# Voice coil XY positioning stage

**Who needs it, and why**
- National measurement and materials-testing institutes need it for optical inspection benches. It moves samples and small lenses fast and reports where they are.
- They buy by tender, so every rating below is checked at acceptance. Their own technicians do the repairs.

**Ratings**
- Payload: 1 kg on a level bench. It need not hold position without power.
- Short axis: 38.1 mm stroke, 26.7 N continuous, 80.1 N peak.
- Long axis: 50.8 mm stroke, 10.2 N continuous, 30.7 N peak.
- Forces are rated at mid-stroke. The bid must state what is left at the ends.
- Each axis still gives its continuous force at 1.27 m/s.
- With the payload, either full stroke takes at most 0.12 s, rest to rest.
- Axes square within 0.1 degrees.

**Limits**
- Swept room with connectors and cable loops, without mating plugs: 205 mm along the short stroke, 230 mm along the long one, 125 mm high.
- Mass: at most 4.5 kg.
- Clean rooms at 15 to 30 °C. No fans, since moving air disturbs the optics.
- Hard end stops that hold the peak force.
- Flexing cables and position sensors can be changed with hand tools and a soldering iron.

**Fits to**
- Bench: M5 threads on a 25.4 mm grid.
- Payload: M4 screws, one central and four on a 25.4 mm square.
- Existing cabinet: 48 V, 6 A peak per axis, through a male 9-pin D-sub on each axis. Its controller reads 5 V RS422 quadrature at 1 µm a count, with a reference pulse. It makes a braked category 1 stop (IEC 60204-1).

**Business**
- 100 a year.
- Making cost at most 2,600 euros each; tooling at most 3,000 euros in all.
- The maker is a precision machine builder with sheet-metal work, grinding, turning, coil winding, milling and electronics assembly. Outside suppliers offer castings, mouldings, printing, coatings, magnets and motion parts.

## Design

## Which axis goes underneath

The lower axis carries the upper one. I estimate 1.8 kg for the lower carriage with the upper stage's fixed parts, 0.5 kg for the upper carriage, and 1 kg of payload: 3.3 kg below, 1.5 kg above.

With the 38.1 mm axis (X) below, 80.1 N / 3.3 kg gives 24 m/s², and the long axis (Y) gets 30.7 / 1.5 = 20 m/s². The other way round, 30.7 N would push at least 3.3 kg at 9.3 m/s². A 50.8 mm stroke would then take 2 × √(0.0508 / 9.3) = 0.15 s, over the 0.12 s allowed. So X goes below.

## Motors beside the guides

A motor in line with its guide pushes without twisting it, but it is long. For X the plate, stop head, coil bracket, motor, motor bracket and connector add up to 115.9 + 5 + 9.5 + 53.3 + 12.7 + 18.5 = 215 mm, against 205 mm. Y comes to 241 mm, against 230 mm. A motor under the lower slide makes that stage at least 12.7 + 60.3 + 15.75 = 89 mm high; with 47.5 mm of upper stage, that exceeds 125 mm.

So each motor lies beside its guide: X at 53.3 mm, Y at 44.8 mm. The price is a yaw moment of 80.1 N × 0.0533 m = 4.3 N m on the lower slide.

The X motor hangs 1.35 mm clear of the bench. Its top sets the height of the carriage block, 35.25 mm, which carries the upper plate over it with 2 mm to spare.

## The coil moves, the magnet stays

A moving magnet would need no power cable between a carriage and its own plate. On Y, though, it adds about 0.4 kg to 1.5 kg. With a hot winding the stroke time rises from 0.10 to nearly 0.12 s, with nothing left for friction. The coils move, and each gets a ribbon loop.

## Magnet, gap and winding

Each motor is a steel cup with an axial magnet on its floor and a thin steel pole disc at the mouth. The winding is longer than pole plus stroke, so it covers the pole throughout: 44.1 mm against 4.4 + 38.1 on X, and 62.2 mm against 4.9 + 50.8 on Y.

- **X:** magnet 38 × 45 mm, 616 turns. The estimated flux is 1.34 mWb, so 14,000 turns/m × 1.34 mWb = 18.8 N/A. Continuous force takes 1.42 A, peak 4.3 A.
- **Y:** magnet 25 × 59 mm, 720 turns. At 0.66 mWb it gives 7.7 N/A, so 1.33 A and 4 A.

At 1.27 m/s X generates 24 V, and its continuous current needs 13.5 V through the hot winding. That is 37 V of 48 V; Y needs 23 V.

The X cup's wall has 650 mm² of section, so the useful flux alone brings it to 1.34 / 0.65 = 2.1 T, where such steel saturates. The flux needs a field calculation before release, and is the first thing to measure; if it is short, the wall must grow.

At continuous force the hot windings give off about 36 W. Aluminium bobbins, brackets and plates conduct it away, with the windings estimated near 85 °C. The wire is class 155.

## One bought slide for each axis

Grinding and preloading our own rails would take skilled hours that the cost target cannot bear. Each axis uses one complete crossed roller slide, 76.2 × 38.1 × 15.75 mm. Its 55 mm of travel covers the 52.4 mm between the Y stops.

At X's peak force the end roller carries an estimated 170 N of about 200 N allowed. Y at its motor end adds 80.1 × 0.0254 × 1.5 / 3.3 = 0.9 N m of yaw, which this leaves out. The roller load is the tightest figure in the structure, and needs reworking for that position, then a test; above 200 N, X needs a stronger slide.

## Squaring the axes

Tight dowels between the stages would make squareness depend on every hole below. Instead the middle plate pivots on one dowel. The second, 34 mm away, stands in a 3.3 mm hole, which lets the plate turn 0.25 degrees each way. It is set with a square and indicator to 0.05 degrees, then clamped by four M5 screws.

## Centring a coil in 0.4 mm

There is 0.4 mm of air inside and outside each coil. Dowels on the coil bracket would add up the errors of slide, plates and brackets. The bracket therefore floats 0.25 mm on its screws and is tightened with a foil round the coil.

The X bracket is 7.9 mm thick where it leaves the carriage. There, 80.1 N at 33.8 mm bends it to 7.5 MPa and tilts the coil's tip by about 0.02 mm.

## The ends of travel

M5 screw heads are the stops, 0.8 mm beyond each end of the stroke. An outer head catches the lower 0.9 mm of the saddle's end plate; Even on a loose screw, 80 N there makes only about 50 MPa. At the motor end a head sits in a recess of the motor bracket. On X, even 80 N on the stop alone, without the motor's opposite pull on the same bracket, loads its two M5 screws with only 80 × 46.1 / 6.35 = 580 N, far below their clamping force.

## Encoders and ribbons

A tape scale on each saddle's side passes an optical head with a 0.8 mm gap. The head is bought to the controller's signal.

Each nine-way ribbon uses four ways out, four back and one spare. At 6 A that is 1.5 A a way, through pins rated at 2 A. The plug slides into a forked bracket with its ribbon already on. The Y cables ride on X, so the installer ties them at M4 holes in both plates with a free loop between.

## Making a hundred a year

The tooling limit rules out die casting, and sand castings would still need every mating face milled. Plates, brackets and carriages are milled from 6061-T6 stock and anodised. Cups and poles are turned from free-cutting low-carbon steel and nickel plated, since they carry flux. Bobbins are turned from aluminium and hard anodised. Encoder shims and connector brackets are laser-cut sheet, the latter bent once.

## Assembly and service

Magnets are bonded in unmagnetised, so they drop into their seats without a pull; each cup is then magnetised whole. On each plate go the slide, scale, encoder head, carriage, motor, coil, outer stops and connector, in that order. The finished Y stage is set on the X carriage, and its saddle is pushed to each end to uncover the clamping screws.

An encoder head comes off with two screws from above; the lower one needs an angled key. A new ribbon means taking out the coil, soldering, and centring with foil again.

## Check against the brief

- **Strokes:** met, 38.1 and 50.8 mm.
- **Payload:** 1 kg, to be worked out and tested, since X's end rollers come near their limit at peak force.
- **Forces at mid-stroke:** peak met by calculation, 4.3 A of 6 A; flux to be tested. Y's continuous force is met by calculation too, at 1.33 A of the amplifier's 1.5 A. X's isn't shown: its 1.42 A leaves only about 5 % for error in the estimated flux, so the field calculation must settle it. At the worse end, with windings at 80 °C, the peak falls to about 66 N (X) and 29 N (Y). At rated current the continuous force there is about 18 N and 7.6 N. The bid must say so.
- **Continuous force at 1.27 m/s:** voltage met by calculation at mid-stroke, 37 V at most; X's current is open as above. With the payload, the strokes are too short to reach more than about 1 m/s, and X reaches only 1.1 m/s empty. The buyer has yet to say how this rating is checked.
- **Stroke time:** about 0.09 s (X) and 0.10 s (Y) with hot windings; to be tested.
- **Squareness:** met, set within 0.05 degrees.
- **Room:** about 185 × 207 × 111 mm swept, of 205 × 230 × 125 mm, without the free loop of the Y cables. That loop isn't in the model yet; it must be drawn within these limits, then tested.
- **Mass:** met, 3.6 kg estimated.
- **No fans:** winding temperature to be tested at 30 °C.
- **Stops:** met for peak force. They have no buffers, and a full-speed crash can dent the raceways. The cabinet's braked stop guards against this; after a crash, slide and coil gap must be checked. Whether the stops need buffers is still to be worked out.
- **Repairs:** met, with the recentring above.
- **Bench threads, payload screws, cabinet:** met, with M5 holes 25.4 × 101.6 mm apart, M4 threads at the centre and on a 25.4 mm square, male 9-pin D-subs and 1 µm RS422 heads.
- **Cost:** not costed; quotes and shop hours must be set against 2,600 euros each, and fixtures against 3,000 euros. Bought slides, stock material and the absence of moulds serve it.

The slides have no covers or wipers, so the stage belongs in clean rooms only.

design.py (build123d, millimetres) builds the pieces and their assembly, and ends with product, the parts list, where each made piece names the folder of its shop programs. Its other words: bodies: what moves as one, the first standing still; joins: how the copies of a body hold; joints: a tree, each at 0 in the pose drawn; stops: copies that meet at the end of a range; couples: gears, screws, belts and cables; cables: drawn only; order: each copy with the way it comes from, and how far; show: about six seconds of the product at work; stands: false if it is held, hung or bolted down; mounted: what a wall, door or bench holds; carries: the load of its use; yearly: how many are made in a year; spec: the ratings, loads, sizes and flows of such a product; drives: what moves each axis; tools: tool points with their payload. Part 1 of 2:

FILE: design.py
"""Two-axis voice coil positioning stage: two moving-coil slides, stacked crosswise.

Both stages have one layout, given in the stage's own frame: the origin lies on top of its plate under
the middle of the slide, +y runs along the travel toward the motor bracket, and +x toward the encoder.
"""

import math
from types import SimpleNamespace as Sizes
from typing import NamedTuple

from build123d import *


UP, DOWN, RIGHT, LEFT, BACK, FRONT = (0, 0, 1), (0, 0, -1), (1, 0, 0), (-1, 0, 0), (0, 1, 0), (0, -1, 0)
ON_Z = (Align.CENTER, Align.CENTER, Align.MIN)
UNDER_Z = (Align.CENTER, Align.CENTER, Align.MAX)

M2 = Sizes(d=2, pitch=0.4, core=1.6, clear=2.4, bore=4, head=3.8, key=1.5)
M2_5 = Sizes(d=2.5, pitch=0.45, core=2.05, clear=2.9, bore=4.8, head=4.5, key=2)
M3 = Sizes(d=3, pitch=0.5, core=2.5, clear=3.4, bore=6.5, head=5.5, key=2.5)
M3_FLOATING = Sizes(**vars(M3) | {"clear": 3.6})  # coarse series
M4 = Sizes(d=4, pitch=0.7, core=3.3, clear=4.5, bore=8, head=7, key=3)
M5 = Sizes(d=5, pitch=0.8, core=4.2, clear=5.5, bore=9.5, head=8.5, key=4)
M3_SINK, M4_SINK, M5_SINK = 3.4, 4.4, 5.4

# Edges, dowels and pilots
EDGE = 0.3
CORNER_R = 0.5
LEAD_IN = 0.3
DOWEL_D, DOWEL_L, DOWEL_DEPTH = 3, 8, 4.5  # ISO 2338
DOWEL_PRESS, DOWEL_SLIP, DOWEL_FREE = 2.98, 3.03, 3.3  # reamers
DOWEL_SLOT = 0.5  # by which a dowel's slot is longer than wide
PILOT_D, PILOT_DEPTH, PILOT_L, PILOT_PLAY = 10, 2, 1.5, 0.05

# Plates and uprights
PLATE_T = 12.7
UPRIGHT_T = 12.7
COIL_BRACKET_T = 9.5
BRACKET_DROP = 0.6  # under the carriage's top, so that a floating coil bracket never meets the middle plate or the payload
RECESS_DEPTH, RECESS_R = M5.d, 3.5
OVERTRAVEL = 0.8
UPRIGHT_THREAD_DEPTH = 14
STOP_X, STOP_THREAD_DEPTH = 15.2, 14
STOP_Z = -3.1

# Crossed roller slide: a bought unit of the 1.5 x 0.62 x 3 inch size, ordered with a dowel hole and a dowel slot in bed and saddle
SLIDE_L, SLIDE_W, SLIDE_H = 76.2, 38.1, 15.75
END_PLATE_T, END_PLATE_HOLE = 0.8, 2.2
BODY_L = SLIDE_L - 2 * END_PLATE_T
BED_W, BED_H = 19, 9.2
CHANNEL_W, CHANNEL_H = 21, 9.8
SADDLE_LIFT = 0.25
ROLLER_D, ROLLER_L, ROLLER_PITCH, ROLLERS = 3, 2.8, 4, 12
ROLLER_X, ROLLER_Z = (BED_W + CHANNEL_W) / 4, 4.8
CAGE_T, CAGE_H, CAGE_L, CAGE_PLAY = 0.4, 5.6, 49, 0.06
ROLLER_PLACES = [Pos(0, (k - (ROLLERS - 1) / 2) * ROLLER_PITCH, 0) * Rot(0, 45 * (-1) ** k, 0) for k in range(ROLLERS)]
RAIL_H, RAIL_T = 5, 3
VEE_DEPTH = ROLLER_D / math.sqrt(2) - (CHANNEL_W - BED_W) / 4
BED_SCREWS = [(0, y) for y in (-28, 0, 28)]
BED_DOWELS = [(0, y) for y in (-14, 14)]
BED_END_SCREWS = [(x, 4.6) for x in (-4.7, 4.7)]
SADDLE_END_SCREWS = [(x, 13.2) for x in (-16.7, 16.7)]
SADDLE_SCREWS = [(x, y) for x in (-7.95, 7.95) for y in (-30.15, 30.15)]
SADDLE_DOWELS = [(0, y) for y in (-22, 22)]
ACCESS_D = 6  # through the saddle, over each screw of the bed

# Carriage block and payload table
SADDLE_SCREW_GRIP = 11
BRACKET_SCREW_X, BRACKET_SCREW_EDGE, BRACKET_BORE = 15.1, 4.1, 6
LEDGE_X, LEDGE_T = 31.75, 9.5
MOTOR_LEDGE_X, MOTOR_LEDGE_END, MOTOR_LEDGE_R = -31, 19, 4  # ends short of the motor spacer
PAYLOAD_PITCH = 25.4
PAYLOAD_HOLES = [(0, 0)] + [(i * PAYLOAD_PITCH / 2, j * PAYLOAD_PITCH / 2) for i in (-1, 1) for j in (-1, 1)]

# Base plate and middle plate
MOUNT_PITCH, MOUNT_SPAN, MOUNT_X, MOUNT_BORE = 25.4, 101.6, -5.5, 9.5  # for M5 or 10-32 socket screws, on a one-inch grid
MOUNT_HOLES = [(MOUNT_X + i * MOUNT_PITCH, j * MOUNT_SPAN / 2) for i in (0, 1) for j in (-1, 1)]
DECK_BORE = 9
DECK_X, DECK_Y = 14, 26.4
DECK_SCREWS = [(32.8, DECK_Y), (-DECK_X, DECK_Y), (-DECK_X, -DECK_Y), (DECK_X, -DECK_Y)]  # the Y saddle uncovers the last three at the ends of its stroke
DECK_DOWELS = [(-17, 0), (17, 0)]  # the first has room: the plate turns 0.25 degrees each way about the second, to set Y square to X
DECK_SPARE_HOLE = (42.5, -58.8)

# Encoder
SCALE_L, SCALE_W, SCALE_T, SCALE_Z = 63.5, 6, 0.2, 9.3
READ_GAP = 0.8
HEAD_L, HEAD_W, HEAD_H, HEAD_LIP, HEAD_SEAM = 36, 14.8, 13, 0.5, 4.7
HEAD_X = SLIDE_W / 2 + SCALE_T + READ_GAP - HEAD_LIP
HEAD_SCREW_X, HEAD_SCREW_Y, HEAD_SINK = 3.6, 13.4, 3.5
HEAD_SCREWS = [(HEAD_SCREW_X, y) for y in (-HEAD_SCREW_Y, HEAD_SCREW_Y)]
HEAD_LIGHT, HEAD_LIGHT_D = (-5.7, 5.4), 2.4
HEAD_CABLE, HEAD_CABLE_D, HEAD_CABLE_L = (7.6, 3.7), 4.2, 14.5
SHIM_W, SHIM_T = 14, 1.5
MARK_Y, MARK_L, MARK_H, MARK_EAR_T, MARK_NOSE_L, MARK_NOSE_T = 7.1, 27.2, 6, 3.1, 14.6, 8.2
MARK_SCREW_Y, MARK_SINK = (-10.5, 10.5), 2

# Motors
SUPPLY_VOLTS, PEAK_AMPS = 48, 6
AIR_GAP = 0.4
BOBBIN_WALL, BOBBIN_LIP, TIP_ROOM = 0.8, 1, 1
MAGNET_SEAT, MAGNET_EDGE, GLUE_PLAY = 1.8, 0.3, 0.06  # 1.2 mm of straight wall centres the magnet at each end
LEAD_SLOT_W, LEAD_Y, LEAD_D = 3, 0.95, 0.6
SLIT_W = 2  # stops eddy currents round the tube
TURN_PITCH, TURN_DEPTH = 1.3, 0.3  # ridges of the bare winding
SPACER_DOWEL = 15

# Terminal board in the bobbin's flange
BOARD_L, BOARD_W, BOARD_T, BOARD_R = 9, 12.8, 0.8, 2.2
BOARD_LEAD_X, BOARD_PAD_X, BOARD_HOLE_D = -3.1, 1.4, 0.9
POCKET_W, POCKET_DEPTH, POCKET_R, POCKET_PLAY = 13.4, 2.6, 2.2, 0.3
SOLDER_ROOM_W, SOLDER_ROOM_DEPTH, SOLDER_H = 4, 4, 0.3

# Ribbon and power connector (D-sub 9 for flat cable, shell size E, IEC 60807-3)
WAYS, RIBBON_PITCH = 9, 1.27
DSUB_FLANGE, DSUB_FLANGE_T, DSUB_SCREW_PITCH = (12.5, 30.8), 0.8, 25
DSUB_SHELL, DSUB_SHELL_H, DSUB_WALL, DSUB_SLANT = (9.2, 17.8), 5.9, 0.45, 10
DSUB_BODY, DSUB_BODY_H, DSUB_NECK, DSUB_NECK_H = (10.7, 19.3), 3.5, (6.4, 17), 1.5
PIN_D, PIN_PITCH, PIN_ROW = 1, 2.77, 1.42
PIN_TAIL, PIN_TAIL_H = (0.4, 1.2), 2.2
PINS = [(PIN_ROW * (-1) ** k, (k - WAYS // 2) * PIN_PITCH / 2) for k in range(WAYS)]
ANGLE_T, ANGLE_R, ANGLE_W, ANGLE_FOOT, ANGLE_LEG, ANGLE_CORNER_R = 1.5, 1.5, 30.8, 17, 18.5, 1
ANGLE_SCREWS = [(-10.4, y) for y in (-10, 10)]
DSUB_Z, DSUB_HOLE = 12, 3.1
DSUB_CUTOUT = (11.4, 20.5)  # the panel cut-out of shell size E, open to the leg's edge
UNC4 = Sizes(d=2.85, pitch=0.635, flats=4.75)  # 4-40 UNC, the D-sub's screw locking
SCREWLOCK_H, SCREWLOCK_STUD, SCREWLOCK_DEPTH, SCREWLOCK_NUT_H = 5.6, 4, 4, 1.6
HOOD, HOOD_H, HOOD_WALL, HOOD_SLIT_W = (8.8, 22.9), 7.7, 1.1, 14
HOOD_POCKET = (DSUB_NECK[0] + 0.3, DSUB_NECK[1] + 0.3)

LOWER = Sizes(
    stroke=38.1, plate_x=(-22.2, 35.6), stops=(-STOP_X,), tie_hole=(31.8, -38.9), carriage_h=35.25,
    upright_x=(-82.5, 20.8), upright_top=47.6, upright_thread=M5, upright_sink=M5_SINK, upright_screws=(-15.7, 11.8),
    upright_dowels=[(-10.4, -9.7), (4, -9.7)],
    bracket_x=-79, bracket_bottom=-6.3, notch_x=-25.3, notch_r=4.5, relief=1.6, relief_x=-19.5,
    motor=(-53.3, 18.8), spacer_t=18.3, housing_d=60.3, housing_l=53.3, mouth=2.5, bore=53, flange_t=6.4,
    floor=7, magnet_d=38, magnet_l=45, pole_d=40, pole_l=4.4, bobbin_floor=5.8, lead_r=24,
    wire=0.51, wire_over=0.57, layers=8, wrap=0.1, ohms=7.6,
    motor_thread=M5, motor_sink=5.7, motor_circle=38.1, motor_angles=(0, 90, 180, 270),
    coil_circle=25.4, coil_angles=(45, 135, 225, 315), connector=(-55.5, 17.5),
    loop=[(-96.5, -33), (-106, -16), (-110.5, 14), (-109.5, 46), (-103, 65.5), (-88, 73.2)])
UPPER = Sizes(
    stroke=50.8, plate_x=(-21.85, 48), stops=(-STOP_X, STOP_X), tie_hole=(44.6, 60.2), carriage_h=19.05,
    upright_x=(-67.2, 9), upright_top=31.75, upright_thread=M4, upright_sink=M4_SINK, upright_screws=(-16.3, 3.4),
    upright_dowels=[(-11.3, -3.2), (-1.6, -9.5)],
    bracket_x=-64, bracket_bottom=-9.65, notch_x=-25.9, notch_r=3.5, relief=0, clamp_hole_x=-58.8,
    motor=(-44.8, 9.4), spacer_t=0, housing_d=44.4, housing_l=66.3, mouth=2, bore=37, flange_t=6,
    floor=6, magnet_d=25, magnet_l=59, pole_d=27, pole_l=4.9, bobbin_floor=6, lead_r=15.5,
    wire=0.455, wire_over=0.515, layers=6, wrap=0, ohms=7.8,
    motor_thread=M4, motor_sink=5.7, motor_circle=32, motor_angles=(90, 210, 330),
    coil_circle=19, coil_angles=(90, 270),
    connector=(-42.3, 9.4),
    loop=[(-85.5, -31.5), (-93.5, -14), (-96, 16), (-94.5, 48), (-88, 69), (-73, 78.8)])
STAGES = (LOWER, UPPER)


def on_circle(d, angles, centre=(0, 0)):
    return [(centre[0] + d / 2 * math.cos(math.radians(a)), centre[1] + d / 2 * math.sin(math.radians(a))) for a in angles]


def at_z(points, z):
    return [(x, y, z) for x, y in points]


def at_y(points, y):
    return [(x, y, z) for x, z in points]


def rectangle(x0, x1, y0, y1, r=CORNER_R):
    """An outline is a list of corners (x, y, radius)."""
    return [(x0, y0, r), (x0, y1, r), (x1, y1, r), (x1, y0, r)]


for s in STAGES:
    s.travel = s.stroke / 2 + OVERTRAVEL
    s.end = SLIDE_L / 2 + s.travel
    s.top = SLIDE_H + s.carriage_h
    s.bracket_z = (s.bracket_bottom, s.top - BRACKET_DROP)
    s.bracket_screws = [(x, z) for x in (-BRACKET_SCREW_X, BRACKET_SCREW_X) for z in (BRACKET_SCREW_EDGE, s.carriage_h - BRACKET_DROP - BRACKET_SCREW_EDGE)]
    s.coil_d = s.bore - 2 * AIR_GAP
    s.bobbin_bore = s.pole_d + 2 * AIR_GAP
    s.tube_d = s.bobbin_bore + 2 * BOBBIN_WALL
    s.housing_y, s.coil_y = s.end - s.spacer_t, -SLIDE_L / 2 - s.relief
    s.bobbin_l = s.housing_y - s.floor - TIP_ROOM - s.travel - s.coil_y
    s.winding_l = s.bobbin_l - s.flange_t - BOBBIN_LIP
    s.turns = s.layers * int(s.winding_l / s.wire_over)
    s.winding_d = s.tube_d + 2 * (s.layers * s.wire_over + s.wrap)  # wire on wire, as at the crossovers: still under the lip and the flange
    s.slit_from = s.bobbin_floor + SLIT_W
    s.lead_slots = [(SOLDER_ROOM_W, s.lead_r, SOLDER_ROOM_DEPTH), (LEAD_SLOT_W, s.tube_d / 2 + LEAD_SLOT_W / 2, s.flange_t)]
    s.board_x = -s.lead_r - BOARD_LEAD_X
    s.pocket_x = s.board_x + BOARD_L / 2 + POCKET_PLAY
    s.plate_outline = rectangle(*s.plate_x, -s.end, s.end)
    s.upright_outline = rectangle(*s.upright_x, -PLATE_T, s.upright_top)
    s.bracket_outline = [(s.bracket_x, s.bracket_z[0], CORNER_R), (s.bracket_x, s.bracket_z[1], CORNER_R), (SLIDE_W / 2, s.bracket_z[1], CORNER_R),
                         (SLIDE_W / 2, SLIDE_H, CORNER_R), (s.notch_x, SLIDE_H, s.notch_r), (s.notch_x, s.bracket_z[0], CORNER_R)]

SPACER_OUTLINE = rectangle(LOWER.upright_x[0], LOWER.plate_x[0] - 0.5, -PLATE_T, LOWER.upright_top)
SPACER_DOWELS = [(LOWER.motor[0] + k * SPACER_DOWEL, LOWER.motor[1] + k * SPACER_DOWEL) for k in (-1, 1)]
TABLE_OUTLINE = rectangle(-SLIDE_W / 2, SLIDE_W / 2, -SLIDE_L / 2, SLIDE_L / 2)
BLOCK_OUTLINE = [(MOTOR_LEDGE_X, -SLIDE_L / 2, CORNER_R), (MOTOR_LEDGE_X, MOTOR_LEDGE_END, 0), (-SLIDE_W / 2, MOTOR_LEDGE_END, MOTOR_LEDGE_R),
                 (-SLIDE_W / 2, SLIDE_L / 2, 0), (LEDGE_X, SLIDE_L / 2, CORNER_R), (LEDGE_X, -SLIDE_L / 2, CORNER_R)]
BED_OUTLINE = rectangle(-BED_W / 2, BED_W / 2, -BODY_L / 2, BODY_L / 2, 0)
SADDLE_OUTLINE = rectangle(-SLIDE_W / 2, SLIDE_W / 2, -BODY_L / 2, BODY_L / 2, 0)
BED_END_OUTLINE = rectangle(-BED_W / 2, BED_W / 2, SADDLE_LIFT, BED_H)
SADDLE_END_OUTLINE = [(-SLIDE_W / 2, SADDLE_LIFT, EDGE), (-SLIDE_W / 2, SLIDE_H - EDGE, EDGE), (SLIDE_W / 2, SLIDE_H - EDGE, EDGE), (SLIDE_W / 2, SADDLE_LIFT, EDGE),
                      (CHANNEL_W / 2, SADDLE_LIFT, EDGE), (CHANNEL_W / 2, CHANNEL_H, CORNER_R), (-CHANNEL_W / 2, CHANNEL_H, CORNER_R), (-CHANNEL_W / 2, SADDLE_LIFT, EDGE)]
SHIM_OUTLINE = rectangle(0, SHIM_W, -HEAD_L / 2, HEAD_L / 2)
BOARD_OUTLINE = [(-BOARD_L / 2, -BOARD_W / 2, 1), (-BOARD_L / 2, BOARD_W / 2, 1), (BOARD_L / 2, BOARD_W / 2, BOARD_R), (BOARD_L / 2, -BOARD_W / 2, BOARD_R)]
BOARD_LEADS = [(BOARD_LEAD_X, y) for y in (-LEAD_Y, LEAD_Y)]
DSUB_SCREWS = [(0, y) for y in (-DSUB_SCREW_PITCH / 2, DSUB_SCREW_PITCH / 2)]


# Hole tables. Each line has its mouths and the way that they face.
def mouths(holes, sunk=0):
    return [Plane(p, z_dir=holes.way).offset(-sunk).location for p in holes.points]


class Tapped(NamedTuple):
    thread: Sizes
    points: list
    way: tuple
    depth: float
    through: bool = False

    @property
    def drilled(self):
        return self.depth if self.through else self.depth + 2 * self.thread.pitch

    def cut(self):
        with Locations(*mouths(self)):
            Hole(self.thread.d / 2, self.depth)
            Hole(self.thread.core / 2, self.drilled)


class Counterbored(NamedTuple):
    thread: Sizes
    points: list
    way: tuple
    depth: float
    sink: float
    bore: float = 0

    def cut(self):
        with Locations(*mouths(self)):
            CounterBoreHole(self.thread.clear / 2, (self.bore or self.thread.bore) / 2, self.sink, self.depth)


class Plain(NamedTuple):
    d: float
    points: list
    way: tuple
    depth: float

    def cut(self):
        with Locations(*mouths(self)):
            Hole(self.d / 2, self.depth)


class Reamed(NamedTuple):
    d: float
    points: list
    way: tuple
    depth: float = DOWEL_DEPTH
    core: float = DOWEL_D - 0.2

    @property
    def drilled(self):
        return self.depth + 0.7

    def cut(self):
        with Locations(*mouths(self)):
            CounterSinkHole(self.d / 2, self.d / 2 + LEAD_IN, self.depth, 90)
            Hole(self.core / 2, self.drilled)


def dowel_slot(width):
    with BuildSketch() as sketch:
        SlotCenterToCenter(DOWEL_SLOT, width, rotation=90)
    return sketch.sketch


class Slotted(NamedTuple):
    """Holds the second dowel of a pair across the travel, and takes up the error in their pitch."""
    d: float
    points: list
    way: tuple

    def cut(self):
        for mouth in mouths(self):
            extrude(mouth * dowel_slot(self.d), -DOWEL_DEPTH, mode=Mode.SUBTRACT)
            extrude(mouth * dowel_slot(self.d + 2 * LEAD_IN), -LEAD_IN, taper=45, mode=Mode.SUBTRACT)


class Pilot(NamedTuple):
    points: list
    way: tuple
    d: float = PILOT_D
    depth: float = PILOT_DEPTH

    def cut(self):
        with Locations(*mouths(self)):
            Hole(self.d / 2, self.depth)
            Cone(self.d / 2, self.d / 2 + LEAD_IN, LEAD_IN, align=UNDER_Z, mode=Mode.SUBTRACT)


def cut_holes(table):
    for holes in vars(table).values():
        holes.cut()


def on_block(points):
    """Points of the middle plate, as the carriage block under it has them."""
    return [(y, -x) for x, y in points]


for s in STAGES:
    s.plate_holes = Sizes(
        bed=Tapped(M3, at_z(BED_SCREWS, 0), UP, 7.5),
        bed_dowels=Reamed(DOWEL_PRESS, at_z(BED_DOWELS, 0), UP),
        tie=Tapped(M4, at_z([s.tie_hole], 0), UP, 7),
        head=Tapped(M2_5, [(HEAD_X + x, y, 0) for x, y in HEAD_SCREWS], UP, 6.5),
        stops=Tapped(M5, [(x, -s.end, STOP_Z) for x in s.stops], FRONT, STOP_THREAD_DEPTH),
        upright=Tapped(s.upright_thread, [(x, s.end, -PLATE_T / 2) for x in s.upright_screws], BACK, UPRIGHT_THREAD_DEPTH),
        upright_dowels=Reamed(DOWEL_PRESS, at_y(s.upright_dowels, s.end), BACK))
    s.upright_holes = Sizes(
        plate=Counterbored(s.upright_thread, [(x, -PLATE_T / 2, 0) for x in s.upright_screws], DOWN, UPRIGHT_T, s.upright_sink),
        motor=Counterbored(s.motor_thread, at_z(on_circle(s.motor_circle, s.motor_angles, s.motor), 0), DOWN, UPRIGHT_T, s.motor_sink),
        connector=Tapped(M3, [(s.connector[0] + x, s.connector[1] + y, 0) for x, y in ANGLE_SCREWS], DOWN, 6),
        stop=Tapped(M5, [(0, SLIDE_H + s.carriage_h / 2, UPRIGHT_T - RECESS_DEPTH)], UP, UPRIGHT_T - RECESS_DEPTH, True),
        dowels=Reamed(DOWEL_SLIP, at_z(s.upright_dowels, UPRIGHT_T), UP))
    s.carriage_holes = Sizes(
        saddle=Counterbored(M3, at_z(SADDLE_SCREWS, s.carriage_h), UP, s.carriage_h, s.carriage_h - SADDLE_SCREW_GRIP),
        saddle_dowels=Reamed(DOWEL_PRESS, at_z(SADDLE_DOWELS, 0), DOWN),  # pressed in here, so that no press force passes the rollers
        bracket=Tapped(M3, at_y(s.bracket_screws, -SLIDE_L / 2), FRONT, 7.5),
        mark=Tapped(M2, [(SLIDE_W / 2, MARK_Y + y, MARK_H / 2) for y in MARK_SCREW_Y], RIGHT, 5.8))
    s.bracket_holes = Sizes(
        carriage=Counterbored(M3_FLOATING, [(x, SLIDE_H + z, COIL_BRACKET_T) for x, z in s.bracket_screws], UP, COIL_BRACKET_T, M3_SINK, BRACKET_BORE),
        pilot=Pilot(at_z([s.motor], s.relief), DOWN))
    s.housing_holes = Sizes(motor=Tapped(s.motor_thread, at_z(on_circle(s.motor_circle, s.motor_angles), 0), DOWN, s.floor, True))

LOWER.plate_holes.mounts = Counterbored(M5, at_z(MOUNT_HOLES, 0), UP, PLATE_T, M5_SINK, MOUNT_BORE)
LOWER.upright_holes.spacer_dowels = Reamed(DOWEL_PRESS, at_z(SPACER_DOWELS, UPRIGHT_T), UP)
LOWER.carriage_holes.deck = Tapped(M5, at_z(on_block(DECK_SCREWS), LOWER.carriage_h), UP, LEDGE_T, True)
LOWER.carriage_holes.deck_dowels = Reamed(DOWEL_PRESS, at_z(on_block(DECK_DOWELS), LOWER.carriage_h), UP)
LOWER.bracket_holes.coil = Counterbored(M5, at_z(on_circle(LOWER.coil_circle, LOWER.coil_angles, LOWER.motor), COIL_BRACKET_T), UP, COIL_BRACKET_T, M5_SINK)
LOWER.bobbin_holes = Sizes(coil=Tapped(M5, at_z(on_circle(LOWER.coil_circle, LOWER.coil_angles), 0), DOWN, LOWER.bobbin_floor, True))

UPPER.plate_holes.deck = Counterbored(M5, at_z(DECK_SCREWS, 0), UP, PLATE_T, M5_SINK, DECK_BORE)
UPPER.plate_holes.spare = Counterbored(M5, at_z([DECK_SPARE_HOLE], 0), UP, PLATE_T, M5_SINK, DECK_BORE)
UPPER.plate_holes.free_dowel = Reamed(DOWEL_FREE, at_z(DECK_DOWELS[:1], -PLATE_T), DOWN, core=DOWEL_D)
UPPER.plate_holes.pivot_dowel = Reamed(DOWEL_SLIP, at_z(DECK_DOWELS[1:], -PLATE_T), DOWN)
UPPER.upright_holes.pilot = Pilot(at_z([UPPER.motor], UPRIGHT_T), UP)
UPPER.carriage_holes.payload = Tapped(M4, at_z(PAYLOAD_HOLES, UPPER.carriage_h), UP, 8)
UPPER.bracket_holes.coil = Tapped(M3, at_z(on_circle(UPPER.coil_circle, UPPER.coil_angles, UPPER.motor), 0), DOWN, 7)
UPPER.bracket_holes.clamp = Tapped(M4, [(UPPER.clamp_hole_x, UPPER.bracket_z[1], COIL_BRACKET_T / 2)], BACK, 8)
UPPER.bobbin_holes = Sizes(coil=Plain(M3.clear, at_z(on_circle(UPPER.coil_circle, UPPER.coil_angles), 0), DOWN, UPPER.bobbin_floor))

SPACER_HOLES = Sizes(
    motor=Plain(M5.clear, at_z(on_circle(LOWER.motor_circle, LOWER.motor_angles, LOWER.motor), LOWER.spacer_t), UP, LOWER.spacer_t),
    pilot=Pilot(at_z([LOWER.motor], LOWER.spacer_t), UP),
    dowels=Reamed(DOWEL_SLIP, at_z(SPACER_DOWELS, 0), DOWN))
BED_HOLES = Sizes(
    plate=Counterbored(M3, at_z(BED_SCREWS, BED_H), UP, BED_H, M3_SINK),
    dowel=Reamed(DOWEL_SLIP, at_z(BED_DOWELS[:1], 0), DOWN),
    slot=Slotted(DOWEL_SLIP, at_z(BED_DOWELS[1:], 0), DOWN),
    front=Tapped(M2, at_y(BED_END_SCREWS, -BODY_L / 2), FRONT, 5),
    back=Tapped(M2, at_y(BED_END_SCREWS, BODY_L / 2), BACK, 5))
SADDLE_HOLES = Sizes(
    carriage=Tapped(M3, at_z(SADDLE_SCREWS, SLIDE_H), UP, SLIDE_H - CHANNEL_H, True),
    dowel=Reamed(DOWEL_SLIP, at_z(SADDLE_DOWELS[:1], SLIDE_H), UP),
    slot=Slotted(DOWEL_SLIP, at_z(SADDLE_DOWELS[1:], SLIDE_H), UP),
    front=Tapped(M2, at_y(SADDLE_END_SCREWS, -BODY_L / 2), FRONT, 5),
    back=Tapped(M2, at_y(SADDLE_END_SCREWS, BODY_L / 2), BACK, 5),
    access=Plain(ACCESS_D, at_z(BED_SCREWS, SLIDE_H), UP, SLIDE_H - CHANNEL_H))
HEAD_HOLES = Counterbored(M2_5, at_z(HEAD_SCREWS, HEAD_H), UP, HEAD_H, HEAD_SINK)
ANGLE_HOLES = Sizes(
    foot=Plain(M3.clear, at_z(ANGLE_SCREWS, ANGLE_T), UP, ANGLE_T),
    connector=Plain(DSUB_HOLE, [(0, y, DSUB_Z) for _, y in DSUB_SCREWS], RIGHT, ANGLE_T))


def profile(outline, z=0):
    with BuildSketch() as sketch:
        Polygon(*[(x, y) for x, y, _ in reversed(outline)], align=None)
        for x, y, r in outline:
            if r:
                fillet(sketch.vertices().sort_by_distance((x, y, 0))[0], r)
    return Pos(0, 0, z) * sketch.sketch


def rims(part):
    """The edges round the top and the bottom face."""
    faces = part.faces().sort_by(Axis.Z)
    return faces[0].edges() + faces[-1].edges()


def half_section(points):
    """The section (radius, z) of a turned piece."""
    with BuildSketch(Plane.XZ) as sketch:
        Polygon(*points, align=None)
    return sketch.sketch


# Frame
def stage_plate(s):
    with BuildPart() as part:
        extrude(profile(s.plate_outline, -PLATE_T), PLATE_T, dir=UP)
        chamfer(rims(part), EDGE)
        cut_holes(s.plate_holes)
    return part.part


def make_base_plate():
    return stage_plate(LOWER)


def make_middle_plate():
    return stage_plate(UPPER)


def motor_bracket(s):
    """Lies on its outer face. The recess takes the head of the stop screw."""
    with BuildPart() as part:
        extrude(profile(s.upright_outline), UPRIGHT_T, dir=UP)
        chamfer(rims(part), EDGE)
        recess = rectangle(s.plate_x[0], s.upright_x[1] + 2 * RECESS_R, 0, s.upright_top + 2 * RECESS_R, RECESS_R)
        extrude(profile(recess, UPRIGHT_T), RECESS_DEPTH, dir=DOWN, mode=Mode.SUBTRACT)
        cut_holes(s.upright_holes)
    return part.part


def make_x_motor_bracket():
    return motor_bracket(LOWER)


def make_y_motor_bracket():
    return motor_bracket(UPPER)


def make_motor_spacer():
    with BuildPart() as part:
        extrude(profile(SPACER_OUTLINE), LOWER.spacer_t, dir=UP)
        chamfer(rims(part), EDGE)
        cut_holes(SPACER_HOLES)
    return part.part


def make_carriage_block():
    """One ledge reaches over the lower encoder, one over the motor; each takes two screws of the middle plate."""
    with BuildPart() as part:
        extrude(profile(BLOCK_OUTLINE), LOWER.carriage_h, dir=UP)
        with Locations((-SLIDE_W, 0, 0), (SLIDE_W, 0, 0)):
            Box(SLIDE_W, SLIDE_L, LOWER.carriage_h - LEDGE_T, align=ON_Z, mode=Mode.SUBTRACT)
        chamfer(rims(part), EDGE)
        cut_holes(LOWER.carriage_holes)
    return part.part


def make_payload_table():
    with BuildPart() as part:
        extrude(profile(TABLE_OUTLINE), UPPER.carriage_h, dir=UP)
        chamfer(rims(part), EDGE)
        cut_holes(UPPER.carriage_holes)
    return part.part


def coil_bracket(s):
    """Lies on the face that meets the carriage.

    It has no dowels: it floats on its screws, 0.25 across and 0.5 up or down at the coil, and is tightened with a foil round the coil, which centres it in the gap.
    """
    with BuildPart() as part:
        extrude(profile(s.bracket_outline), COIL_BRACKET_T, dir=UP)
        chamfer(rims(part), EDGE)
        if s.relief:
            extrude(profile(rectangle(s.bracket_x, s.relief_x, *s.bracket_z, 0)), s.relief, dir=UP, mode=Mode.SUBTRACT)
        cut_holes(s.bracket_holes)
    return part.part


def make_x_coil_bracket():
    return coil_bracket(LOWER)


def make_y_coil_bracket():
    return coil_bracket(UPPER)


# Crossed roller slide. It comes whole: its maker clamps and grinds the rails and sets the preload; its clamps and adjusters are left out
def make_slide_bed():
    with BuildPart() as part:
        extrude(profile(BED_OUTLINE), BED_H, dir=UP)
        chamfer(rims(part), EDGE)
        with Locations(*[(side * BED_W / 2, 0, ROLLER_Z) for side in (-1, 1)]):
            Box(2 * RAIL_T, BODY_L, RAIL_H, mode=Mode.SUBTRACT)
        cut_holes(BED_HOLES)
    return part.part


def make_slide_saddle():
    with BuildPart() as part:
        extrude(profile(SADDLE_OUTLINE, SADDLE_LIFT), SLIDE_H - SADDLE_LIFT, dir=UP)
        chamfer(rims(part), EDGE)
        Box(CHANNEL_W, BODY_L, CHANNEL_H, align=ON_Z, mode=Mode.SUBTRACT)
        with Locations((0, 0, ROLLER_Z)):
            Box(CHANNEL_W + 2 * RAIL_T, BODY_L, RAIL_H, mode=Mode.SUBTRACT)
        cut_holes(SADDLE_HOLES)
    return part.part


def make_v_rail():
    """Lies on its back, along x. The rollers run on the two ground flanks of the groove."""
    with BuildPart() as part:
        Box(BODY_L, RAIL_H, RAIL_T, align=ON_Z)
        with BuildSketch(Plane.YZ):
            with Locations((0, RAIL_T)):
                RegularPolygon(VEE_DEPTH, 4)
        extrude(amount=BODY_L / 2, both=True, mode=Mode.SUBTRACT)
    return part.part


def make_roller_cage():
    with BuildPart() as part:
        Box(CAGE_T, CAGE_L, CAGE_H)
        with Locations(*ROLLER_PLACES):
            Cylinder((ROLLER_D + CAGE_PLAY) / 2, ROLLER_L + CAGE_PLAY, mode=Mode.SUBTRACT)
    return part.part


def make_roller():
    with BuildPart() as part:
        Cylinder(ROLLER_D / 2, ROLLER_L)
    return part.part


def cut_sheet(outline, thickness, points, d):
    with BuildPart() as part:
        extrude(profile(outline), thickness, dir=UP)
        with Locations(*points):
            Hole(d / 2)
    return part.part


def make_bed_end_plate():
    return cut_sheet(BED_END_OUTLINE, END_PLATE_T, BED_END_SCREWS, END_PLATE_HOLE)


def make_saddle_end_plate():
    return cut_sheet(SADDLE_END_OUTLINE, END_PLATE_T, SADDLE_END_SCREWS, END_PLATE_HOLE)


# Moving-coil motor
def spigot(part):
    Cylinder((PILOT_D - PILOT_PLAY) / 2, PILOT_L, align=UNDER_Z)
    chamfer(part.faces().sort_by(Axis.Z)[0].edges(), LEAD_IN)


def housing(s):
    """The steel cup that returns the flux; the magnet is bonded into the seat in its floor."""
    r, bore, seat, top = s.housing_d / 2, s.bore / 2, (s.magnet_d + GLUE_PLAY) / 2, s.housing_l
    with BuildPart() as part:
        revolve(half_section([(0, 0), (r - EDGE, 0), (r, EDGE), (r, top - s.mouth), (r - s.mouth, top), (bore + LEAD_IN, top), (bore, top - LEAD_IN), (bore, s.floor),
                              (seat + LEAD_IN, s.floor), (seat, s.floor - LEAD_IN), (seat, s.floor - MAGNET_SEAT), (0, s.floor - MAGNET_SEAT)]), Axis.Z)
        spigot(part)
        cut_holes(s.housing_holes)
    return part.part


def make_x_housing():
    return housing(LOWER)


def make_y_housing():
    return housing(UPPER)


def magnet(s):
    """Comes unmagnetised, and so drops into its seat without a pull. Cup, magnet and pole are magnetised as one once the glue has set."""
    with BuildPart() as part:
        Cylinder(s.magnet_d / 2, s.magnet_l, align=ON_Z)
        chamfer(rims(part), MAGNET_EDGE)
    return part.part


def make_x_magnet():
    return magnet(LOWER)


def make_y_magnet():
    return magnet(UPPER)


def pole(s):
    """Caps the magnet and turns its flux outward. It is thin and lies at the mouth, so that the winding still covers it when drawn out."""
    with BuildPart() as part:
        Cylinder(s.pole_d / 2, s.pole_l, align=ON_Z)
        chamfer(part.faces().sort_by(Axis.Z)[-1].edges(), 2 * LEAD_IN)
        Pilot([(0, 0, 0)], DOWN, s.magnet_d + GLUE_PLAY, MAGNET_SEAT).cut()
    return part.part


def make_x_pole():
    return pole(LOWER)


def make_y_pole():
    return pole(UPPER)


def bobbin(s):
    """A thin cup. Its flange has a pocket for the terminal board and a slot for the two leads; its tube is slit."""
    r, tube, bore, tip = s.coil_d / 2, s.tube_d / 2, s.bobbin_bore / 2, s.bobbin_l
    with BuildPart() as part:
        revolve(half_section([(0, 0), (r - EDGE, 0), (r, EDGE), (r, s.flange_t), (tube, s.flange_t), (tube, tip - BOBBIN_LIP), (r, tip - BOBBIN_LIP), (r, tip - LEAD_IN),
                              (r - LEAD_IN, tip), (bore + LEAD_IN, tip), (bore, tip - LEAD_IN), (bore, s.bobbin_floor), (0, s.bobbin_floor)]), Axis.Z)
        spigot(part)
        extrude(profile(rectangle(-s.coil_d, s.pocket_x, -POCKET_W / 2, POCKET_W / 2, POCKET_R)), POCKET_DEPTH, dir=UP, mode=Mode.SUBTRACT)
        for width, end, depth in s.lead_slots:
            with BuildSketch():
                SlotCenterPoint((-r, 0), (-end, 0), width)
            extrude(amount=depth, mode=Mode.SUBTRACT)
        with BuildSketch(Plane.YZ):
            with Locations((0, tip)):
                SlotCenterToCenter(2 * (tip - s.slit_from), SLIT_W, rotation=90)
        extrude(amount=-r, mode=Mode.SUBTRACT)
        cut_holes(s.bobbin_holes)
    return part.part


def make_x_bobbin():
    return bobbin(LOWER)


def make_y_bobbin():
    return bobbin(UPPER)


def make_x_winding():
    """Wrapped in polyimide tape."""
    with BuildPart() as part:
        Cylinder(LOWER.winding_d / 2, LOWER.winding_l, align=ON_Z)
        Hole(LOWER.tube_d / 2)
    return part.part


def make_y_winding():
    crest, root, inside, length = UPPER.winding_d / 2, UPPER.winding_d / 2 - TURN_DEPTH, UPPER.tube_d / 2, UPPER.winding_l
    ridges = round(length / TURN_PITCH)
    pitch = length / ridges
    with BuildPart() as part:
        with BuildSketch(Plane.XZ):
            with BuildLine():
                Polyline((root, length), (inside, length), (inside, 0), (root, 0))
                for k in range(ridges):
                    ThreePointArc((root, k * pitch), (crest, (k + 0.5) * pitch), (root, (k + 1) * pitch))
            make_face()
        revolve(axis=Axis.Z)
    return part.part


def make_terminal_board():
    return cut_sheet(BOARD_OUTLINE, BOARD_T, BOARD_LEADS, BOARD_HOLE_D)


# Encoder
def make_encoder_shim():
    return cut_sheet(SHIM_OUTLINE, SHIM_T, HEAD_SCREWS, M2_5.clear)


def make_encoder_head():
    """Is set against a feeler gauge on the scale and screwed down from above, where a hexagon key still reaches it on the finished stage."""
    with BuildPart() as part:
        Box(HEAD_W, HEAD_L, HEAD_H, align=(Align.MIN, Align.CENTER, Align.MIN))
        chamfer(part.edges(), 0.2)
        with Locations((0, 0, SCALE_Z - SHIM_T)):
            Box(2 * HEAD_LIP, HEAD_L, SCALE_W + 0.8, mode=Mode.SUBTRACT)
        with Locations(*[(HEAD_SEAM, side * HEAD_L / 2, HEAD_H / 2) for side in (-1, 1)]):
            Box(0.3, 0.6, HEAD_H, mode=Mode.SUBTRACT)
        HEAD_HOLES.cut()
        with Locations(Plane((HEAD_W, *HEAD_LIGHT), z_dir=RIGHT)):
            Hole(HEAD_LIGHT_D / 2, 0.6)
        with Locations(Plane((HEAD_CABLE[0], HEAD_L / 2, HEAD_CABLE[1]), z_dir=BACK)):
            Hole(HEAD_CABLE_D / 2, 2)
    return part.part


def make_encoder_scale():
    with BuildPart() as part:
        Box(SCALE_T, SCALE_L, SCALE_W, align=(Align.MIN, Align.CENTER, Align.CENTER))
    return part.part


MARK_HOLES = Counterbored(M2, [(MARK_EAR_T, y, MARK_H / 2) for y in MARK_SCREW_Y], RIGHT, MARK_EAR_T, MARK_SINK)


def make_reference_mark():
    with BuildPart() as part:
        Box(MARK_EAR_T, MARK_L, MARK_H, align=(Align.MIN, Align.CENTER, Align.MIN))
        Box(MARK_NOSE_T, MARK_NOSE_L, MARK_H, align=(Align.MIN, Align.CENTER, Align.MIN))
        MARK_HOLES.cut()
    return part.part


# Power connector
def make_connector_bracket():
    """The foot lies on z = 0; the connector's flange sits on the leg's outer face, x = 0. The leg is a fork, into which the plug slides with its ribbon on."""
    with BuildPart() as part:
        with BuildSketch(Plane.XZ) as angle:
            Polygon((0, 0), (0, ANGLE_LEG), (-ANGLE_T, ANGLE_LEG), (-ANGLE_T, ANGLE_T), (-ANGLE_FOOT, ANGLE_T), (-ANGLE_FOOT, 0), align=None)
            fillet(angle.vertices().sort_by_distance((0, 0, 0))[0], ANGLE_R + ANGLE_T)
            fillet(angle.vertices().sort_by_distance((-ANGLE_T, ANGLE_T, 0))[0], ANGLE_R)
        extrude(amount=ANGLE_W / 2, both=True)
        with BuildSketch(Plane.YZ):
            with Locations((0, DSUB_Z - DSUB_CUTOUT[0] / 2)):
                RectangleRounded(DSUB_CUTOUT[1], ANGLE_LEG, ANGLE_CORNER_R, align=(Align.CENTER, Align.MIN))
        extrude(amount=-ANGLE_T, mode=Mode.SUBTRACT)
        fillet(part.edges().filter_by(Axis.Z).group_by(Axis.X)[0] + part.edges().filter_by(Axis.X).group_by(Axis.Z)[-1], ANGLE_CORNER_R)
        cut_holes(ANGLE_HOLES)
    return part.part


def d_shape(inset):
    w, h = (v / 2 - inset for v in DSUB_SHELL)
    narrow = h - 2 * w * math.tan(math.radians(DSUB_SLANT))
    return profile([(x, y, 2.5 - inset) for x, y in ((-w, -narrow), (-w, narrow), (w, h + 0.4), (w, -h - 0.4))])


def make_connector_shell():
    with BuildPart() as part:
        with BuildSketch():
            RectangleRounded(*DSUB_FLANGE, 1)
            with Locations(*DSUB_SCREWS):
                Circle(DSUB_HOLE / 2, mode=Mode.SUBTRACT)
        extrude(amount=DSUB_FLANGE_T)
        extrude(d_shape(0), DSUB_FLANGE_T + DSUB_SHELL_H, dir=UP)
        extrude(d_shape(DSUB_WALL), DSUB_FLANGE_T + DSUB_SHELL_H, dir=UP, mode=Mode.SUBTRACT)
    return part.part


def make_connector_insert():
    with BuildPart() as part:
        extrude(d_shape(DSUB_WALL), DSUB_FLANGE_T, dir=UP)
        with BuildSketch():
            RectangleRounded(*DSUB_BODY, 1.2)
        extrude(amount=-DSUB_BODY_H)
        with BuildSketch():
            RectangleRounded(*DSUB_NECK, 1.2)
        extrude(amount=-DSUB_BODY_H - DSUB_NECK_H)
        with Locations(*PINS):
            Hole(PIN_D / 2)
    return part.part


def make_connector_pin():
    """Its flat tail cuts through the ribbon's insulation."""
    with BuildPart() as part:
        with Locations((0, 0, -DSUB_BODY_H - DSUB_NECK_H)):
            Cylinder(PIN_D / 2, DSUB_NECK_H + DSUB_BODY_H + DSUB_SHELL_H, align=ON_Z)
            Box(*PIN_TAIL, PIN_TAIL_H, align=UNDER_Z)
        chamfer(part.faces().sort_by(Axis.Z)[-1].edges(), 0.3)
    return part.part


def make_connector_hood():
    """The plug's own cover and strain relief, which presses the ribbon onto the tails; the ribbon enters from the bracket's foot."""
    with BuildPart() as part:
        Box(*HOOD, HOOD_H, align=UNDER_Z)
        chamfer(part.edges(), 0.2)
        with BuildSketch():
            RectangleRounded(*HOOD_POCKET, 1)
            with Locations((HOOD[0] / 2, 0)):
                Rectangle(HOOD[0], HOOD_SLIT_W)
        extrude(amount=HOOD_WALL - HOOD_H, mode=Mode.SUBTRACT)
    return part.part


# Standard parts
def shank(d, length):
    with BuildPart() as part:
        Cylinder(d / 2, length, align=UNDER_Z)
        chamfer(part.faces().sort_by(Axis.Z)[0].edges(), 0.12 * d)
    return part.part


def make_cap_screw(thread, length):
    with BuildPart() as part:
        Cylinder(thread.head / 2, thread.d, align=ON_Z)
        chamfer(part.faces().sort_by(Axis.Z)[-1].edges(), 0.08 * thread.d)
        add(shank(thread.d, length))
        with BuildSketch(Plane.XY.offset(thread.d)):
            RegularPolygon(thread.key / 2, 6, major_radius=False)
        extrude(amount=-0.55 * thread.d, mode=Mode.SUBTRACT)
    return part.part


def hexagon(flats, height):
    with BuildPart() as part:
        with BuildSketch():
            RegularPolygon(flats / 2, 6, major_radius=False)
        extrude(amount=height)
    return part.part


def make_screwlock():
    """Holds the connector's flange, and takes a locking screw of the mating plug."""
    with BuildPart() as part:
        add(hexagon(UNC4.flats, SCREWLOCK_H))
        with Locations((0, 0, SCREWLOCK_H)):
            Hole(UNC4.d / 2, SCREWLOCK_DEPTH)
        add(shank(UNC4.d, SCREWLOCK_STUD))
    return part.part


def make_screwlock_nut():
    with BuildPart() as part:
        add(hexagon(UNC4.flats, SCREWLOCK_NUT_H))
        Hole(UNC4.d / 2)
    return part.part


def make_pan_screw(length):
    head_d, head_h = 4, 1.6
    with BuildPart() as part:
        Cylinder(head_d / 2, head_h, align=ON_Z)
        fillet(part.faces().sort_by(Axis.Z)[-1].edges(), 0.8)
        add(shank(M2.d, length))
        with BuildSketch(Plane.XY.offset(head_h)):
            Rectangle(2, 0.5)
            Rectangle(0.5, 2)
        extrude(amount=-1, mode=Mode.SUBTRACT)
    return part.part


def make_dowel():
    with BuildPart() as part:
        Cylinder(DOWEL_D / 2, DOWEL_L, align=ON_Z)
        chamfer(rims(part), LEAD_IN)
    return part.part


# Where things lie
LOWER.place = Location((0, 0, PLATE_T), (0, 0, 90))
UPPER.place = Location((0, 0, 2 * PLATE_T + LOWER.top))
for s in STAGES:
    s.at_carriage = s.place * Pos(0, 0, SLIDE_H)
    s.at_upright = s.place * Pos(0, s.end + UPRIGHT_T, 0) * Rot(90, 0, 0)
    s.at_housing = s.at_upright * Pos(*s.motor, UPRIGHT_T + s.spacer_t)
    s.at_bracket = s.place * Pos(0, -SLIDE_L / 2, 0) * Rot(90, 0, 0)
    s.at_bobbin = s.at_bracket * Pos(*s.motor, s.relief) * Rot(180, 0, 0)
    s.at_board = s.at_bobbin * Pos(s.board_x, 0, POCKET_DEPTH) * Rot(180, 0, 0)
    s.at_cages = [s.place * Pos(x, 0, ROLLER_Z) for x in (-ROLLER_X, ROLLER_X)]
    s.at_head = s.place * Pos(HEAD_X, 0, SHIM_T)
    s.at_mark = s.at_carriage * Pos(SLIDE_W / 2, MARK_Y, 0)
    s.at_angle = s.at_upright * Pos(*s.connector, 0) * Rot(180, 0, 0)
    s.at_dsub = s.at_angle * Pos(0, 0, DSUB_Z) * Rot(0, 90, 0)
RAIL_BACKS = [(-1, BED_W / 2 - RAIL_T, -1), (1, BED_W / 2 - RAIL_T, 1), (-1, CHANNEL_W / 2 + RAIL_T, 1), (1, CHANNEL_W / 2 + RAIL_T, -1)]
RAIL_PLACES = [Plane((side * x, 0, ROLLER_Z), x_dir=BACK, z_dir=(facing, 0, 0)).location for side, x, facing in RAIL_BACKS]
END_PLACES = [Rot(0, 0, turn) * Pos(0, -BODY_L / 2, 0) * Rot(90, 0, 0) for turn in (0, 180)]


def screws_in(place, holes, screw):
    """A screw on the seat of each hole of a line."""
    return [place * mouth * screw for mouth in mouths(holes, getattr(holes, "sink", 0))]


def dowels_in(place, holes, dowel):
    return [place * mouth * dowel for mouth in mouths(holes, DOWEL_L / 2)]


if __name__ == "__main__":
    bed, saddle, rail, cage, roller = make_slide_bed(), make_slide_saddle(), make_v_rail(), make_roller_cage(), make_roller()
    bed_end, saddle_end, board = make_bed_end_plate(), make_saddle_end_plate(), make_terminal_board()
    shim, head, tape, mark = make_encoder_shim(), make_encoder_head(), make_encoder_scale(), make_reference_mark()
    angle, shell, insert, pin, hood = make_connector_bracket(), make_connector_shell(), make_connector_insert(), make_connector_pin(), make_connector_hood()
    dowel, end_screw, screwlock, screwlock_nut = make_dowel(), make_pan_screw(5), make_screwlock(), make_screwlock_nut()
    m2x6, m2_5x16 = make_cap_screw(M2, 6), make_cap_screw(M2_5, 16)
    m3x6, m3x12, m3x16 = (make_cap_screw(M3, length) for length in (6, 12, 16))
    m4x12, m4x20 = (make_cap_screw(M4, length) for length in (12, 20))
    m5x6, m5x8, m5x12, m5x16, m5x20, m5x30 = (make_cap_screw(M5, length) for length in (6, 8, 12, 16, 20, 30))
    assembly = Compound(children=[
        LOWER.place * make_base_plate(),  # Base plate-1
        LOWER.at_upright * make_x_motor_bracket(),  # X motor bracket-1
        LOWER.at_upright * Pos(0, 0, UPRIGHT_T) * make_motor_spacer(),  # Motor spacer-1
        LOWER.at_housing * make_x_housing(),  # X housing-1
        LOWER.at_housing * Pos(0, 0, LOWER.floor - MAGNET_SEAT) * make_x_magnet(),  # X magnet-1
        LOWER.at_housing * Pos(0, 0, LOWER.floor - 2 * MAGNET_SEAT + LOWER.magnet_l) * make_x_pole(),  # X pole-1
        LOWER.at_carriage * make_carriage_block(),  # Carriage block-1
        LOWER.at_bracket * make_x_coil_bracket(),  # X coil bracket-1
        LOWER.at_bobbin * make_x_bobbin(),  # X bobbin-1
        LOWER.at_bobbin * Pos(0, 0, LOWER.flange_t) * make_x_winding(),  # X winding-1
        UPPER.place * make_middle_plate(),  # Middle plate-1
        UPPER.at_upright * make_y_motor_bracket(),  # Y motor bracket-1
        UPPER.at_housing * make_y_housing(),  # Y housing-1
        UPPER.at_housing * Pos(0, 0, UPPER.floor - MAGNET_SEAT) * make_y_magnet(),  # Y magnet-1
        UPPER.at_housing * Pos(0, 0, UPPER.floor - 2 * MAGNET_SEAT + UPPER.magnet_l) * make_y_pole(),  # Y pole-1
        UPPER.at_carriage * make_payload_table(),  # Payload table-1
        UPPER.at_bracket * make_y_coil_bracket(),  # Y coil bracket-1
        UPPER.at_bobbin * make_y_bobbin(),  # Y bobbin-1
        UPPER.at_bobbin * Pos(0, 0, UPPER.flange_t) * make_y_winding(),  # Y winding-1
        *[s.at_board * board for s in STAGES],  # Terminal board
        *[s.place * bed for s in STAGES],  # Slide bed
        *[s.place * saddle for s in STAGES],  # Slide saddle
        *[s.place * place * rail for s in STAGES for place in RAIL_PLACES],  # V rail
        *[place * cage for s in STAGES for place in s.at_cages],  # Roller cage
        *[place * pocket * roller for s in STAGES for place in s.at_cages for pocket in ROLLER_PLACES],  # Roller
        *[s.place * place * bed_end for s in STAGES for place in END_PLACES],  # Bed end plate
        *[s.place * place * saddle_end for s in STAGES for place in END_PLACES],  # Saddle end plate
        *[s.place * Pos(HEAD_X, 0, 0) * shim for s in STAGES],  # Encoder shim
        *[s.at_head * head for s in STAGES],  # Encoder head
        *[s.place * Pos(SLIDE_W / 2, 0, SCALE_Z) * tape for s in STAGES],  # Encoder scale
        *[s.at_mark * mark for s in STAGES],  # Reference mark
        *[s.at_angle * angle for s in STAGES],  # Connector bracket
        *[s.at_dsub * shell for s in STAGES],  # Connector shell
        *[s.at_dsub * insert for s in STAGES],  # Connector insert
        *[s.at_dsub * Pos(x, y) * pin for s in STAGES for x, y in PINS],  # Connector pin
        *[s.at_dsub * Pos(0, 0, -DSUB_BODY_H) * hood for s in STAGES],  # Connector hood
        *[c for s in STAGES for c in screws_in(s.place, BED_HOLES.plate, m3x12)],  # Bed screw
        *[s.place * place * Pos(*p, END_PLATE_T) * end_screw for s in STAGES for place in END_PLACES for p in BED_END_SCREWS],  # Bed end screw
        *[s.place * place * Pos(*p, END_PLATE_T) * end_screw for s in STAGES for place in END_PLACES for p in SADDLE_END_SCREWS],  # Saddle end screw
        *[c for s in STAGES for c in screws_in(s.at_carriage, s.carriage_holes.saddle, m3x16)],  # Saddle screw
        *[c for s in STAGES for c in screws_in(s.at_bracket, s.bracket_holes.carriage, m3x12)],  # Coil bracket screw
        *[c for s in STAGES for c in screws_in(s.at_head, HEAD_HOLES, m2_5x16)],  # Head screw
        *[c for s in STAGES for c in screws_in(s.at_mark, MARK_HOLES, m2x6)],  # Mark screw
        *[c for s in STAGES for c in screws_in(s.at_angle, ANGLE_HOLES.foot, m3x6)],  # Foot screw
        *[s.at_dsub * Pos(*p, DSUB_FLANGE_T) * screwlock for s in STAGES for p in DSUB_SCREWS],  # Screwlock
        *[s.at_dsub * Pos(*p, -ANGLE_T - SCREWLOCK_NUT_H) * screwlock_nut for s in STAGES for p in DSUB_SCREWS],  # Screwlock nut
        *[c for s in STAGES for c in screws_in(s.at_upright, s.upright_holes.stop, m5x6)],  # Inner stop screw

        *[c for s in STAGES for c in screws_in(s.place, s.plate_holes.stops, m5x12)],  # Outer stop screw
        *screws_in(LOWER.at_upright, LOWER.upright_holes.plate, m5x20),  # X bracket screw
        *screws_in(LOWER.at_upright, LOWER.upright_holes.motor, m5x30),  # X housing screw
        *screws_in(LOWER.at_bracket, LOWER.bracket_holes.coil, m5x8),  # X bobbin screw
        *screws_in(UPPER.place, UPPER.plate_holes.deck, m5x16),  # Deck screw
        *screws_in(UPPER.at_upright, UPPER.upright_holes.plate, m4x20),  # Y bracket screw
        *screws_in(UPPER.at_upright, UPPER.upright_holes.motor, m4x12),  # Y housing screw
        *[UPPER.at_bobbin * Pos(x, y, UPPER.bobbin_floor) * m3x12 for x, y, _ in UPPER.bobbin_holes.coil.points],  # Y bobbin screw
        *[c for s in STAGES for c in dowels_in(s.place, s.plate_holes.bed_dowels, dowel)],  # Bed dowel
        *[c for s in STAGES for c in dowels_in(s.place, s.plate_holes.upright_dowels, dowel)],  # Motor bracket dowel
        *[c for s in STAGES for c in dowels_in(s.at_carriage, s.carriage_holes.saddle_dowels, dowel)],  # Saddle dowel
        *dowels_in(LOWER.at_upright, LOWER.upright_holes.spacer_dowels, dowel),  # Spacer dowel
        *dowels_in(LOWER.at_carriage, LOWER.carriage_holes.deck_dowels, dowel),  # Deck dowel
    ])

# Copies by stage. Of a piece that both stages have, the lower one takes the first numbers.
LOWER.axis, LOWER.sense, LOWER.fixed, LOWER.moving, LOWER.plate, LOWER.carriage = "X", -1, "base", "x carriage", "Base plate-1", "Carriage block-1"
UPPER.axis, UPPER.sense, UPPER.fixed, UPPER.moving, UPPER.plate, UPPER.carriage = "Y", 1, "x carriage", "y carriage", "Middle plate-1", "Payload table-1"


def copies(piece, count, first=1):
    return [f"{piece}-{first + k}" for k in range(count)]


def of(s, piece, count=1):
    return copies(piece, count, 1 + count * STAGES.index(s))


def own(s, piece, count=1):
    return copies(f"{s.axis} {piece}", count)


def point(place, *p):
    return [round(v, 3) for v in (place * Pos(*p)).position]


def way(place, v):
    return [round(c, 4) for c in ((place * Pos(*v)).position - place.position).normalized()]


LOWER.outer_stops, UPPER.outer_stops = copies("Outer stop screw", 1), copies("Outer stop screw", 2, 2)
SLIDE_PARTS = {"Slide bed": 1, "Slide saddle": 1, "V rail": 4, "Roller cage": 2, "Roller": 2 * ROLLERS,
               "Bed end plate": 2, "Saddle end plate": 2, "Bed end screw": 4, "Saddle end screw": 4}


def fixed_copies(s):
    return [s.plate, *own(s, "motor bracket"), *own(s, "housing"), *own(s, "magnet"), *own(s, "pole"), *own(s, "bracket screw", 2), *own(s, "housing screw", len(s.motor_angles)),
            *of(s, "Slide bed"), *of(s, "V rail", 4)[:2], *of(s, "Bed end plate", 2), *of(s, "Bed end screw", 4), *of(s, "Bed screw", 3), *of(s, "Bed dowel", 2),
            *of(s, "Encoder shim"), *of(s, "Encoder head"), *of(s, "Head screw", 2), *of(s, "Motor bracket dowel", 2), *of(s, "Inner stop screw"), *s.outer_stops,
            *of(s, "Connector bracket"), *of(s, "Connector shell"), *of(s, "Connector insert"), *of(s, "Connector pin", WAYS), *of(s, "Connector hood"),
            *of(s, "Foot screw", 2), *of(s, "Screwlock", 2), *of(s, "Screwlock nut", 2)]


def moving_copies(s):
    return [s.carriage, *own(s, "coil bracket"), *own(s, "bobbin"), *own(s, "winding"), *own(s, "bobbin screw", len(s.coil_angles)), *of(s, "Terminal board"),
            *of(s, "Slide saddle"), *of(s, "V rail", 4)[2:], *of(s, "Saddle end plate", 2), *of(s, "Saddle end screw", 4),
            *of(s, "Saddle screw", 4), *of(s, "Saddle dowel", 2), *of(s, "Coil bracket screw", 4),
            *of(s, "Encoder scale"), *of(s, "Reference mark"), *of(s, "Mark screw", 2)]


def rolling(s):
    """Each cage travels half as far as the saddle."""
    joint, middle, rails = s.axis.lower(), ROLLERS // 2, of(s, "V rail", 4)
    along = way(s.place, (0, s.sense, 0))
    bodies, couples = {}, []
    joints = [{"name": joint, "type": "slide", "on": s.fixed, "moves": s.moving, "at": point(s.place, 0, 0, ROLLER_Z), "axis": along, "range": [-s.travel, s.travel]}]
    for k, (place, side) in enumerate(zip(s.at_cages, (-1, 1))):
        cage, turning, pocket = f"{joint} cage {k + 1}", f"{joint} roller {k + 1}", place * ROLLER_PLACES[middle]
        rollers = of(s, "Roller", 2 * ROLLERS)[k * ROLLERS:(k + 1) * ROLLERS]
        roller = rollers.pop(middle)
        bodies |= {cage: [of(s, "Roller cage", 2)[k], *rollers], turning: [roller]}
        joints += [{"name": cage, "type": "slide", "on": s.fixed, "moves": cage, "at": point(place, 0, 0, 0), "axis": along, "range": [-s.travel / 2, s.travel / 2]},
                   {"name": turning, "type": "hinge", "on": cage, "moves": turning, "at": point(pocket, 0, 0, 0), "axis": way(pocket, UP)}]
        couples += [{"follows": follower, "drive": joint, "ratio": ratio, "between": [roller, rail], "friction": True, "planet": True}
                    for follower, ratio, rail in ((cage, 0.5, rails[k]), (turning, side * s.sense * math.degrees(1 / ROLLER_D), rails[2 + k]))]
    return Sizes(bodies=bodies, joints=joints, couples=couples)


def stage_joins(s):
    pressed = [(of(s, "Bed dowel", 2) + of(s, "Motor bracket dowel", 2), s.plate), (of(s, "Saddle dowel", 2), s.carriage)]
    bonded = [(of(s, "Encoder scale"), *of(s, "Slide saddle")), (own(s, "housing") + own(s, "pole"), *own(s, "magnet")),
              (own(s, "winding") + of(s, "Terminal board"), *own(s, "bobbin"))]
    return [[a, b, how] for how, pairs in (("press", pressed), ("glue", bonded)) for many, b in pairs for a in many]


def stage_order(s):
    """Each stage is built whole and set on the bench. The ribbon gets its plug and is soldered to the coil before either goes in."""
    def put(names, side=None, travel=20):
        return {"put": names} if side is None else {"put": names, "from": way(s.place, side), "travel": travel}

    def group(name, *steps):
        return {"group": f"{s.axis} {name}", "steps": list(steps)}

    def built(name, side, travel):
        return put([f"@{s.axis} {name}"], side, travel)

    def uncovered(screws, end):
        """The carriage is pushed to one end of its stroke, and the cages half as far."""
        shares = ((moving_copies(s), 1), (of(s, "Roller cage", 2) + of(s, "Roller", 2 * ROLLERS), 0.5))
        return put(screws, UP, 40) | {"aside": {name: [0, end * share * s.travel, 0] for names, share in shares for name in names}}

    slide = [name for piece, count in SLIDE_PARTS.items() for name in of(s, piece, count)]
    plug = of(s, "Connector shell") + of(s, "Connector insert") + of(s, "Connector pin", WAYS) + of(s, "Connector hood")
    spacer = [put(copies("Spacer dowel", 2), FRONT), put(["Motor spacer-1"], FRONT)] if s.spacer_t else []
    groups = [
        group("carriage", put([s.carriage]), put(of(s, "Saddle dowel", 2), DOWN), put(of(s, "Reference mark"), RIGHT), put(of(s, "Mark screw", 2), RIGHT)),
        group("cup", put(own(s, "housing")), put(own(s, "magnet"), FRONT, 70), put(own(s, "pole"), FRONT)),
        group("field", put(own(s, "motor bracket")), put(of(s, "Inner stop screw"), FRONT), *spacer, built("cup", FRONT, 20),
              put(own(s, "housing screw", len(s.motor_angles)), BACK, 45)),
        group("bobbin", put(own(s, "bobbin")), {"put": own(s, "winding"), "in_place": "wound"}, put(of(s, "Terminal board"), FRONT)),
        group("coil", put(own(s, "coil bracket")), built("bobbin", BACK, 20), put(own(s, "bobbin screw", len(s.coil_angles)), FRONT if s is LOWER else BACK, 80))]
    steps = [
        put([s.plate]), put(of(s, "Bed dowel", 2), UP), put(of(s, "Motor bracket dowel", 2), BACK),
        put(slide, UP, 30), put(of(s, "Bed screw", 3), UP, 30), put(of(s, "Encoder scale"), RIGHT),
        put(of(s, "Encoder shim"), UP), put(of(s, "Encoder head"), UP), put(of(s, "Head screw", 2), UP, 25),
        built("carriage", UP, 30), put(of(s, "Saddle screw", 4), UP, 50),
        built("field", BACK, 90), put(own(s, "bracket screw", 2), BACK, 30),
        built("coil", FRONT, 100), put(of(s, "Coil bracket screw", 4), FRONT, 40), put(s.outer_stops, FRONT),
        put(of(s, "Connector bracket"), BACK), put(of(s, "Foot screw", 2), BACK, 25),
        put(plug, BACK), put(of(s, "Screwlock nut", 2), BACK), put(of(s, "Screwlock", 2), RIGHT)]
    if s is LOWER:
        return [*groups, *steps]
    deck_screws = copies("Deck screw", 4)  # tightened once Y is set square to X within 0.05 degrees, with a reference square and a dial indicator
    return [*groups, group("stage", *steps), put(copies("Deck dowel", 2), UP), built("stage", UP, 30), uncovered(deck_screws[:2], -1), uncovered(deck_screws[2:], 1)]
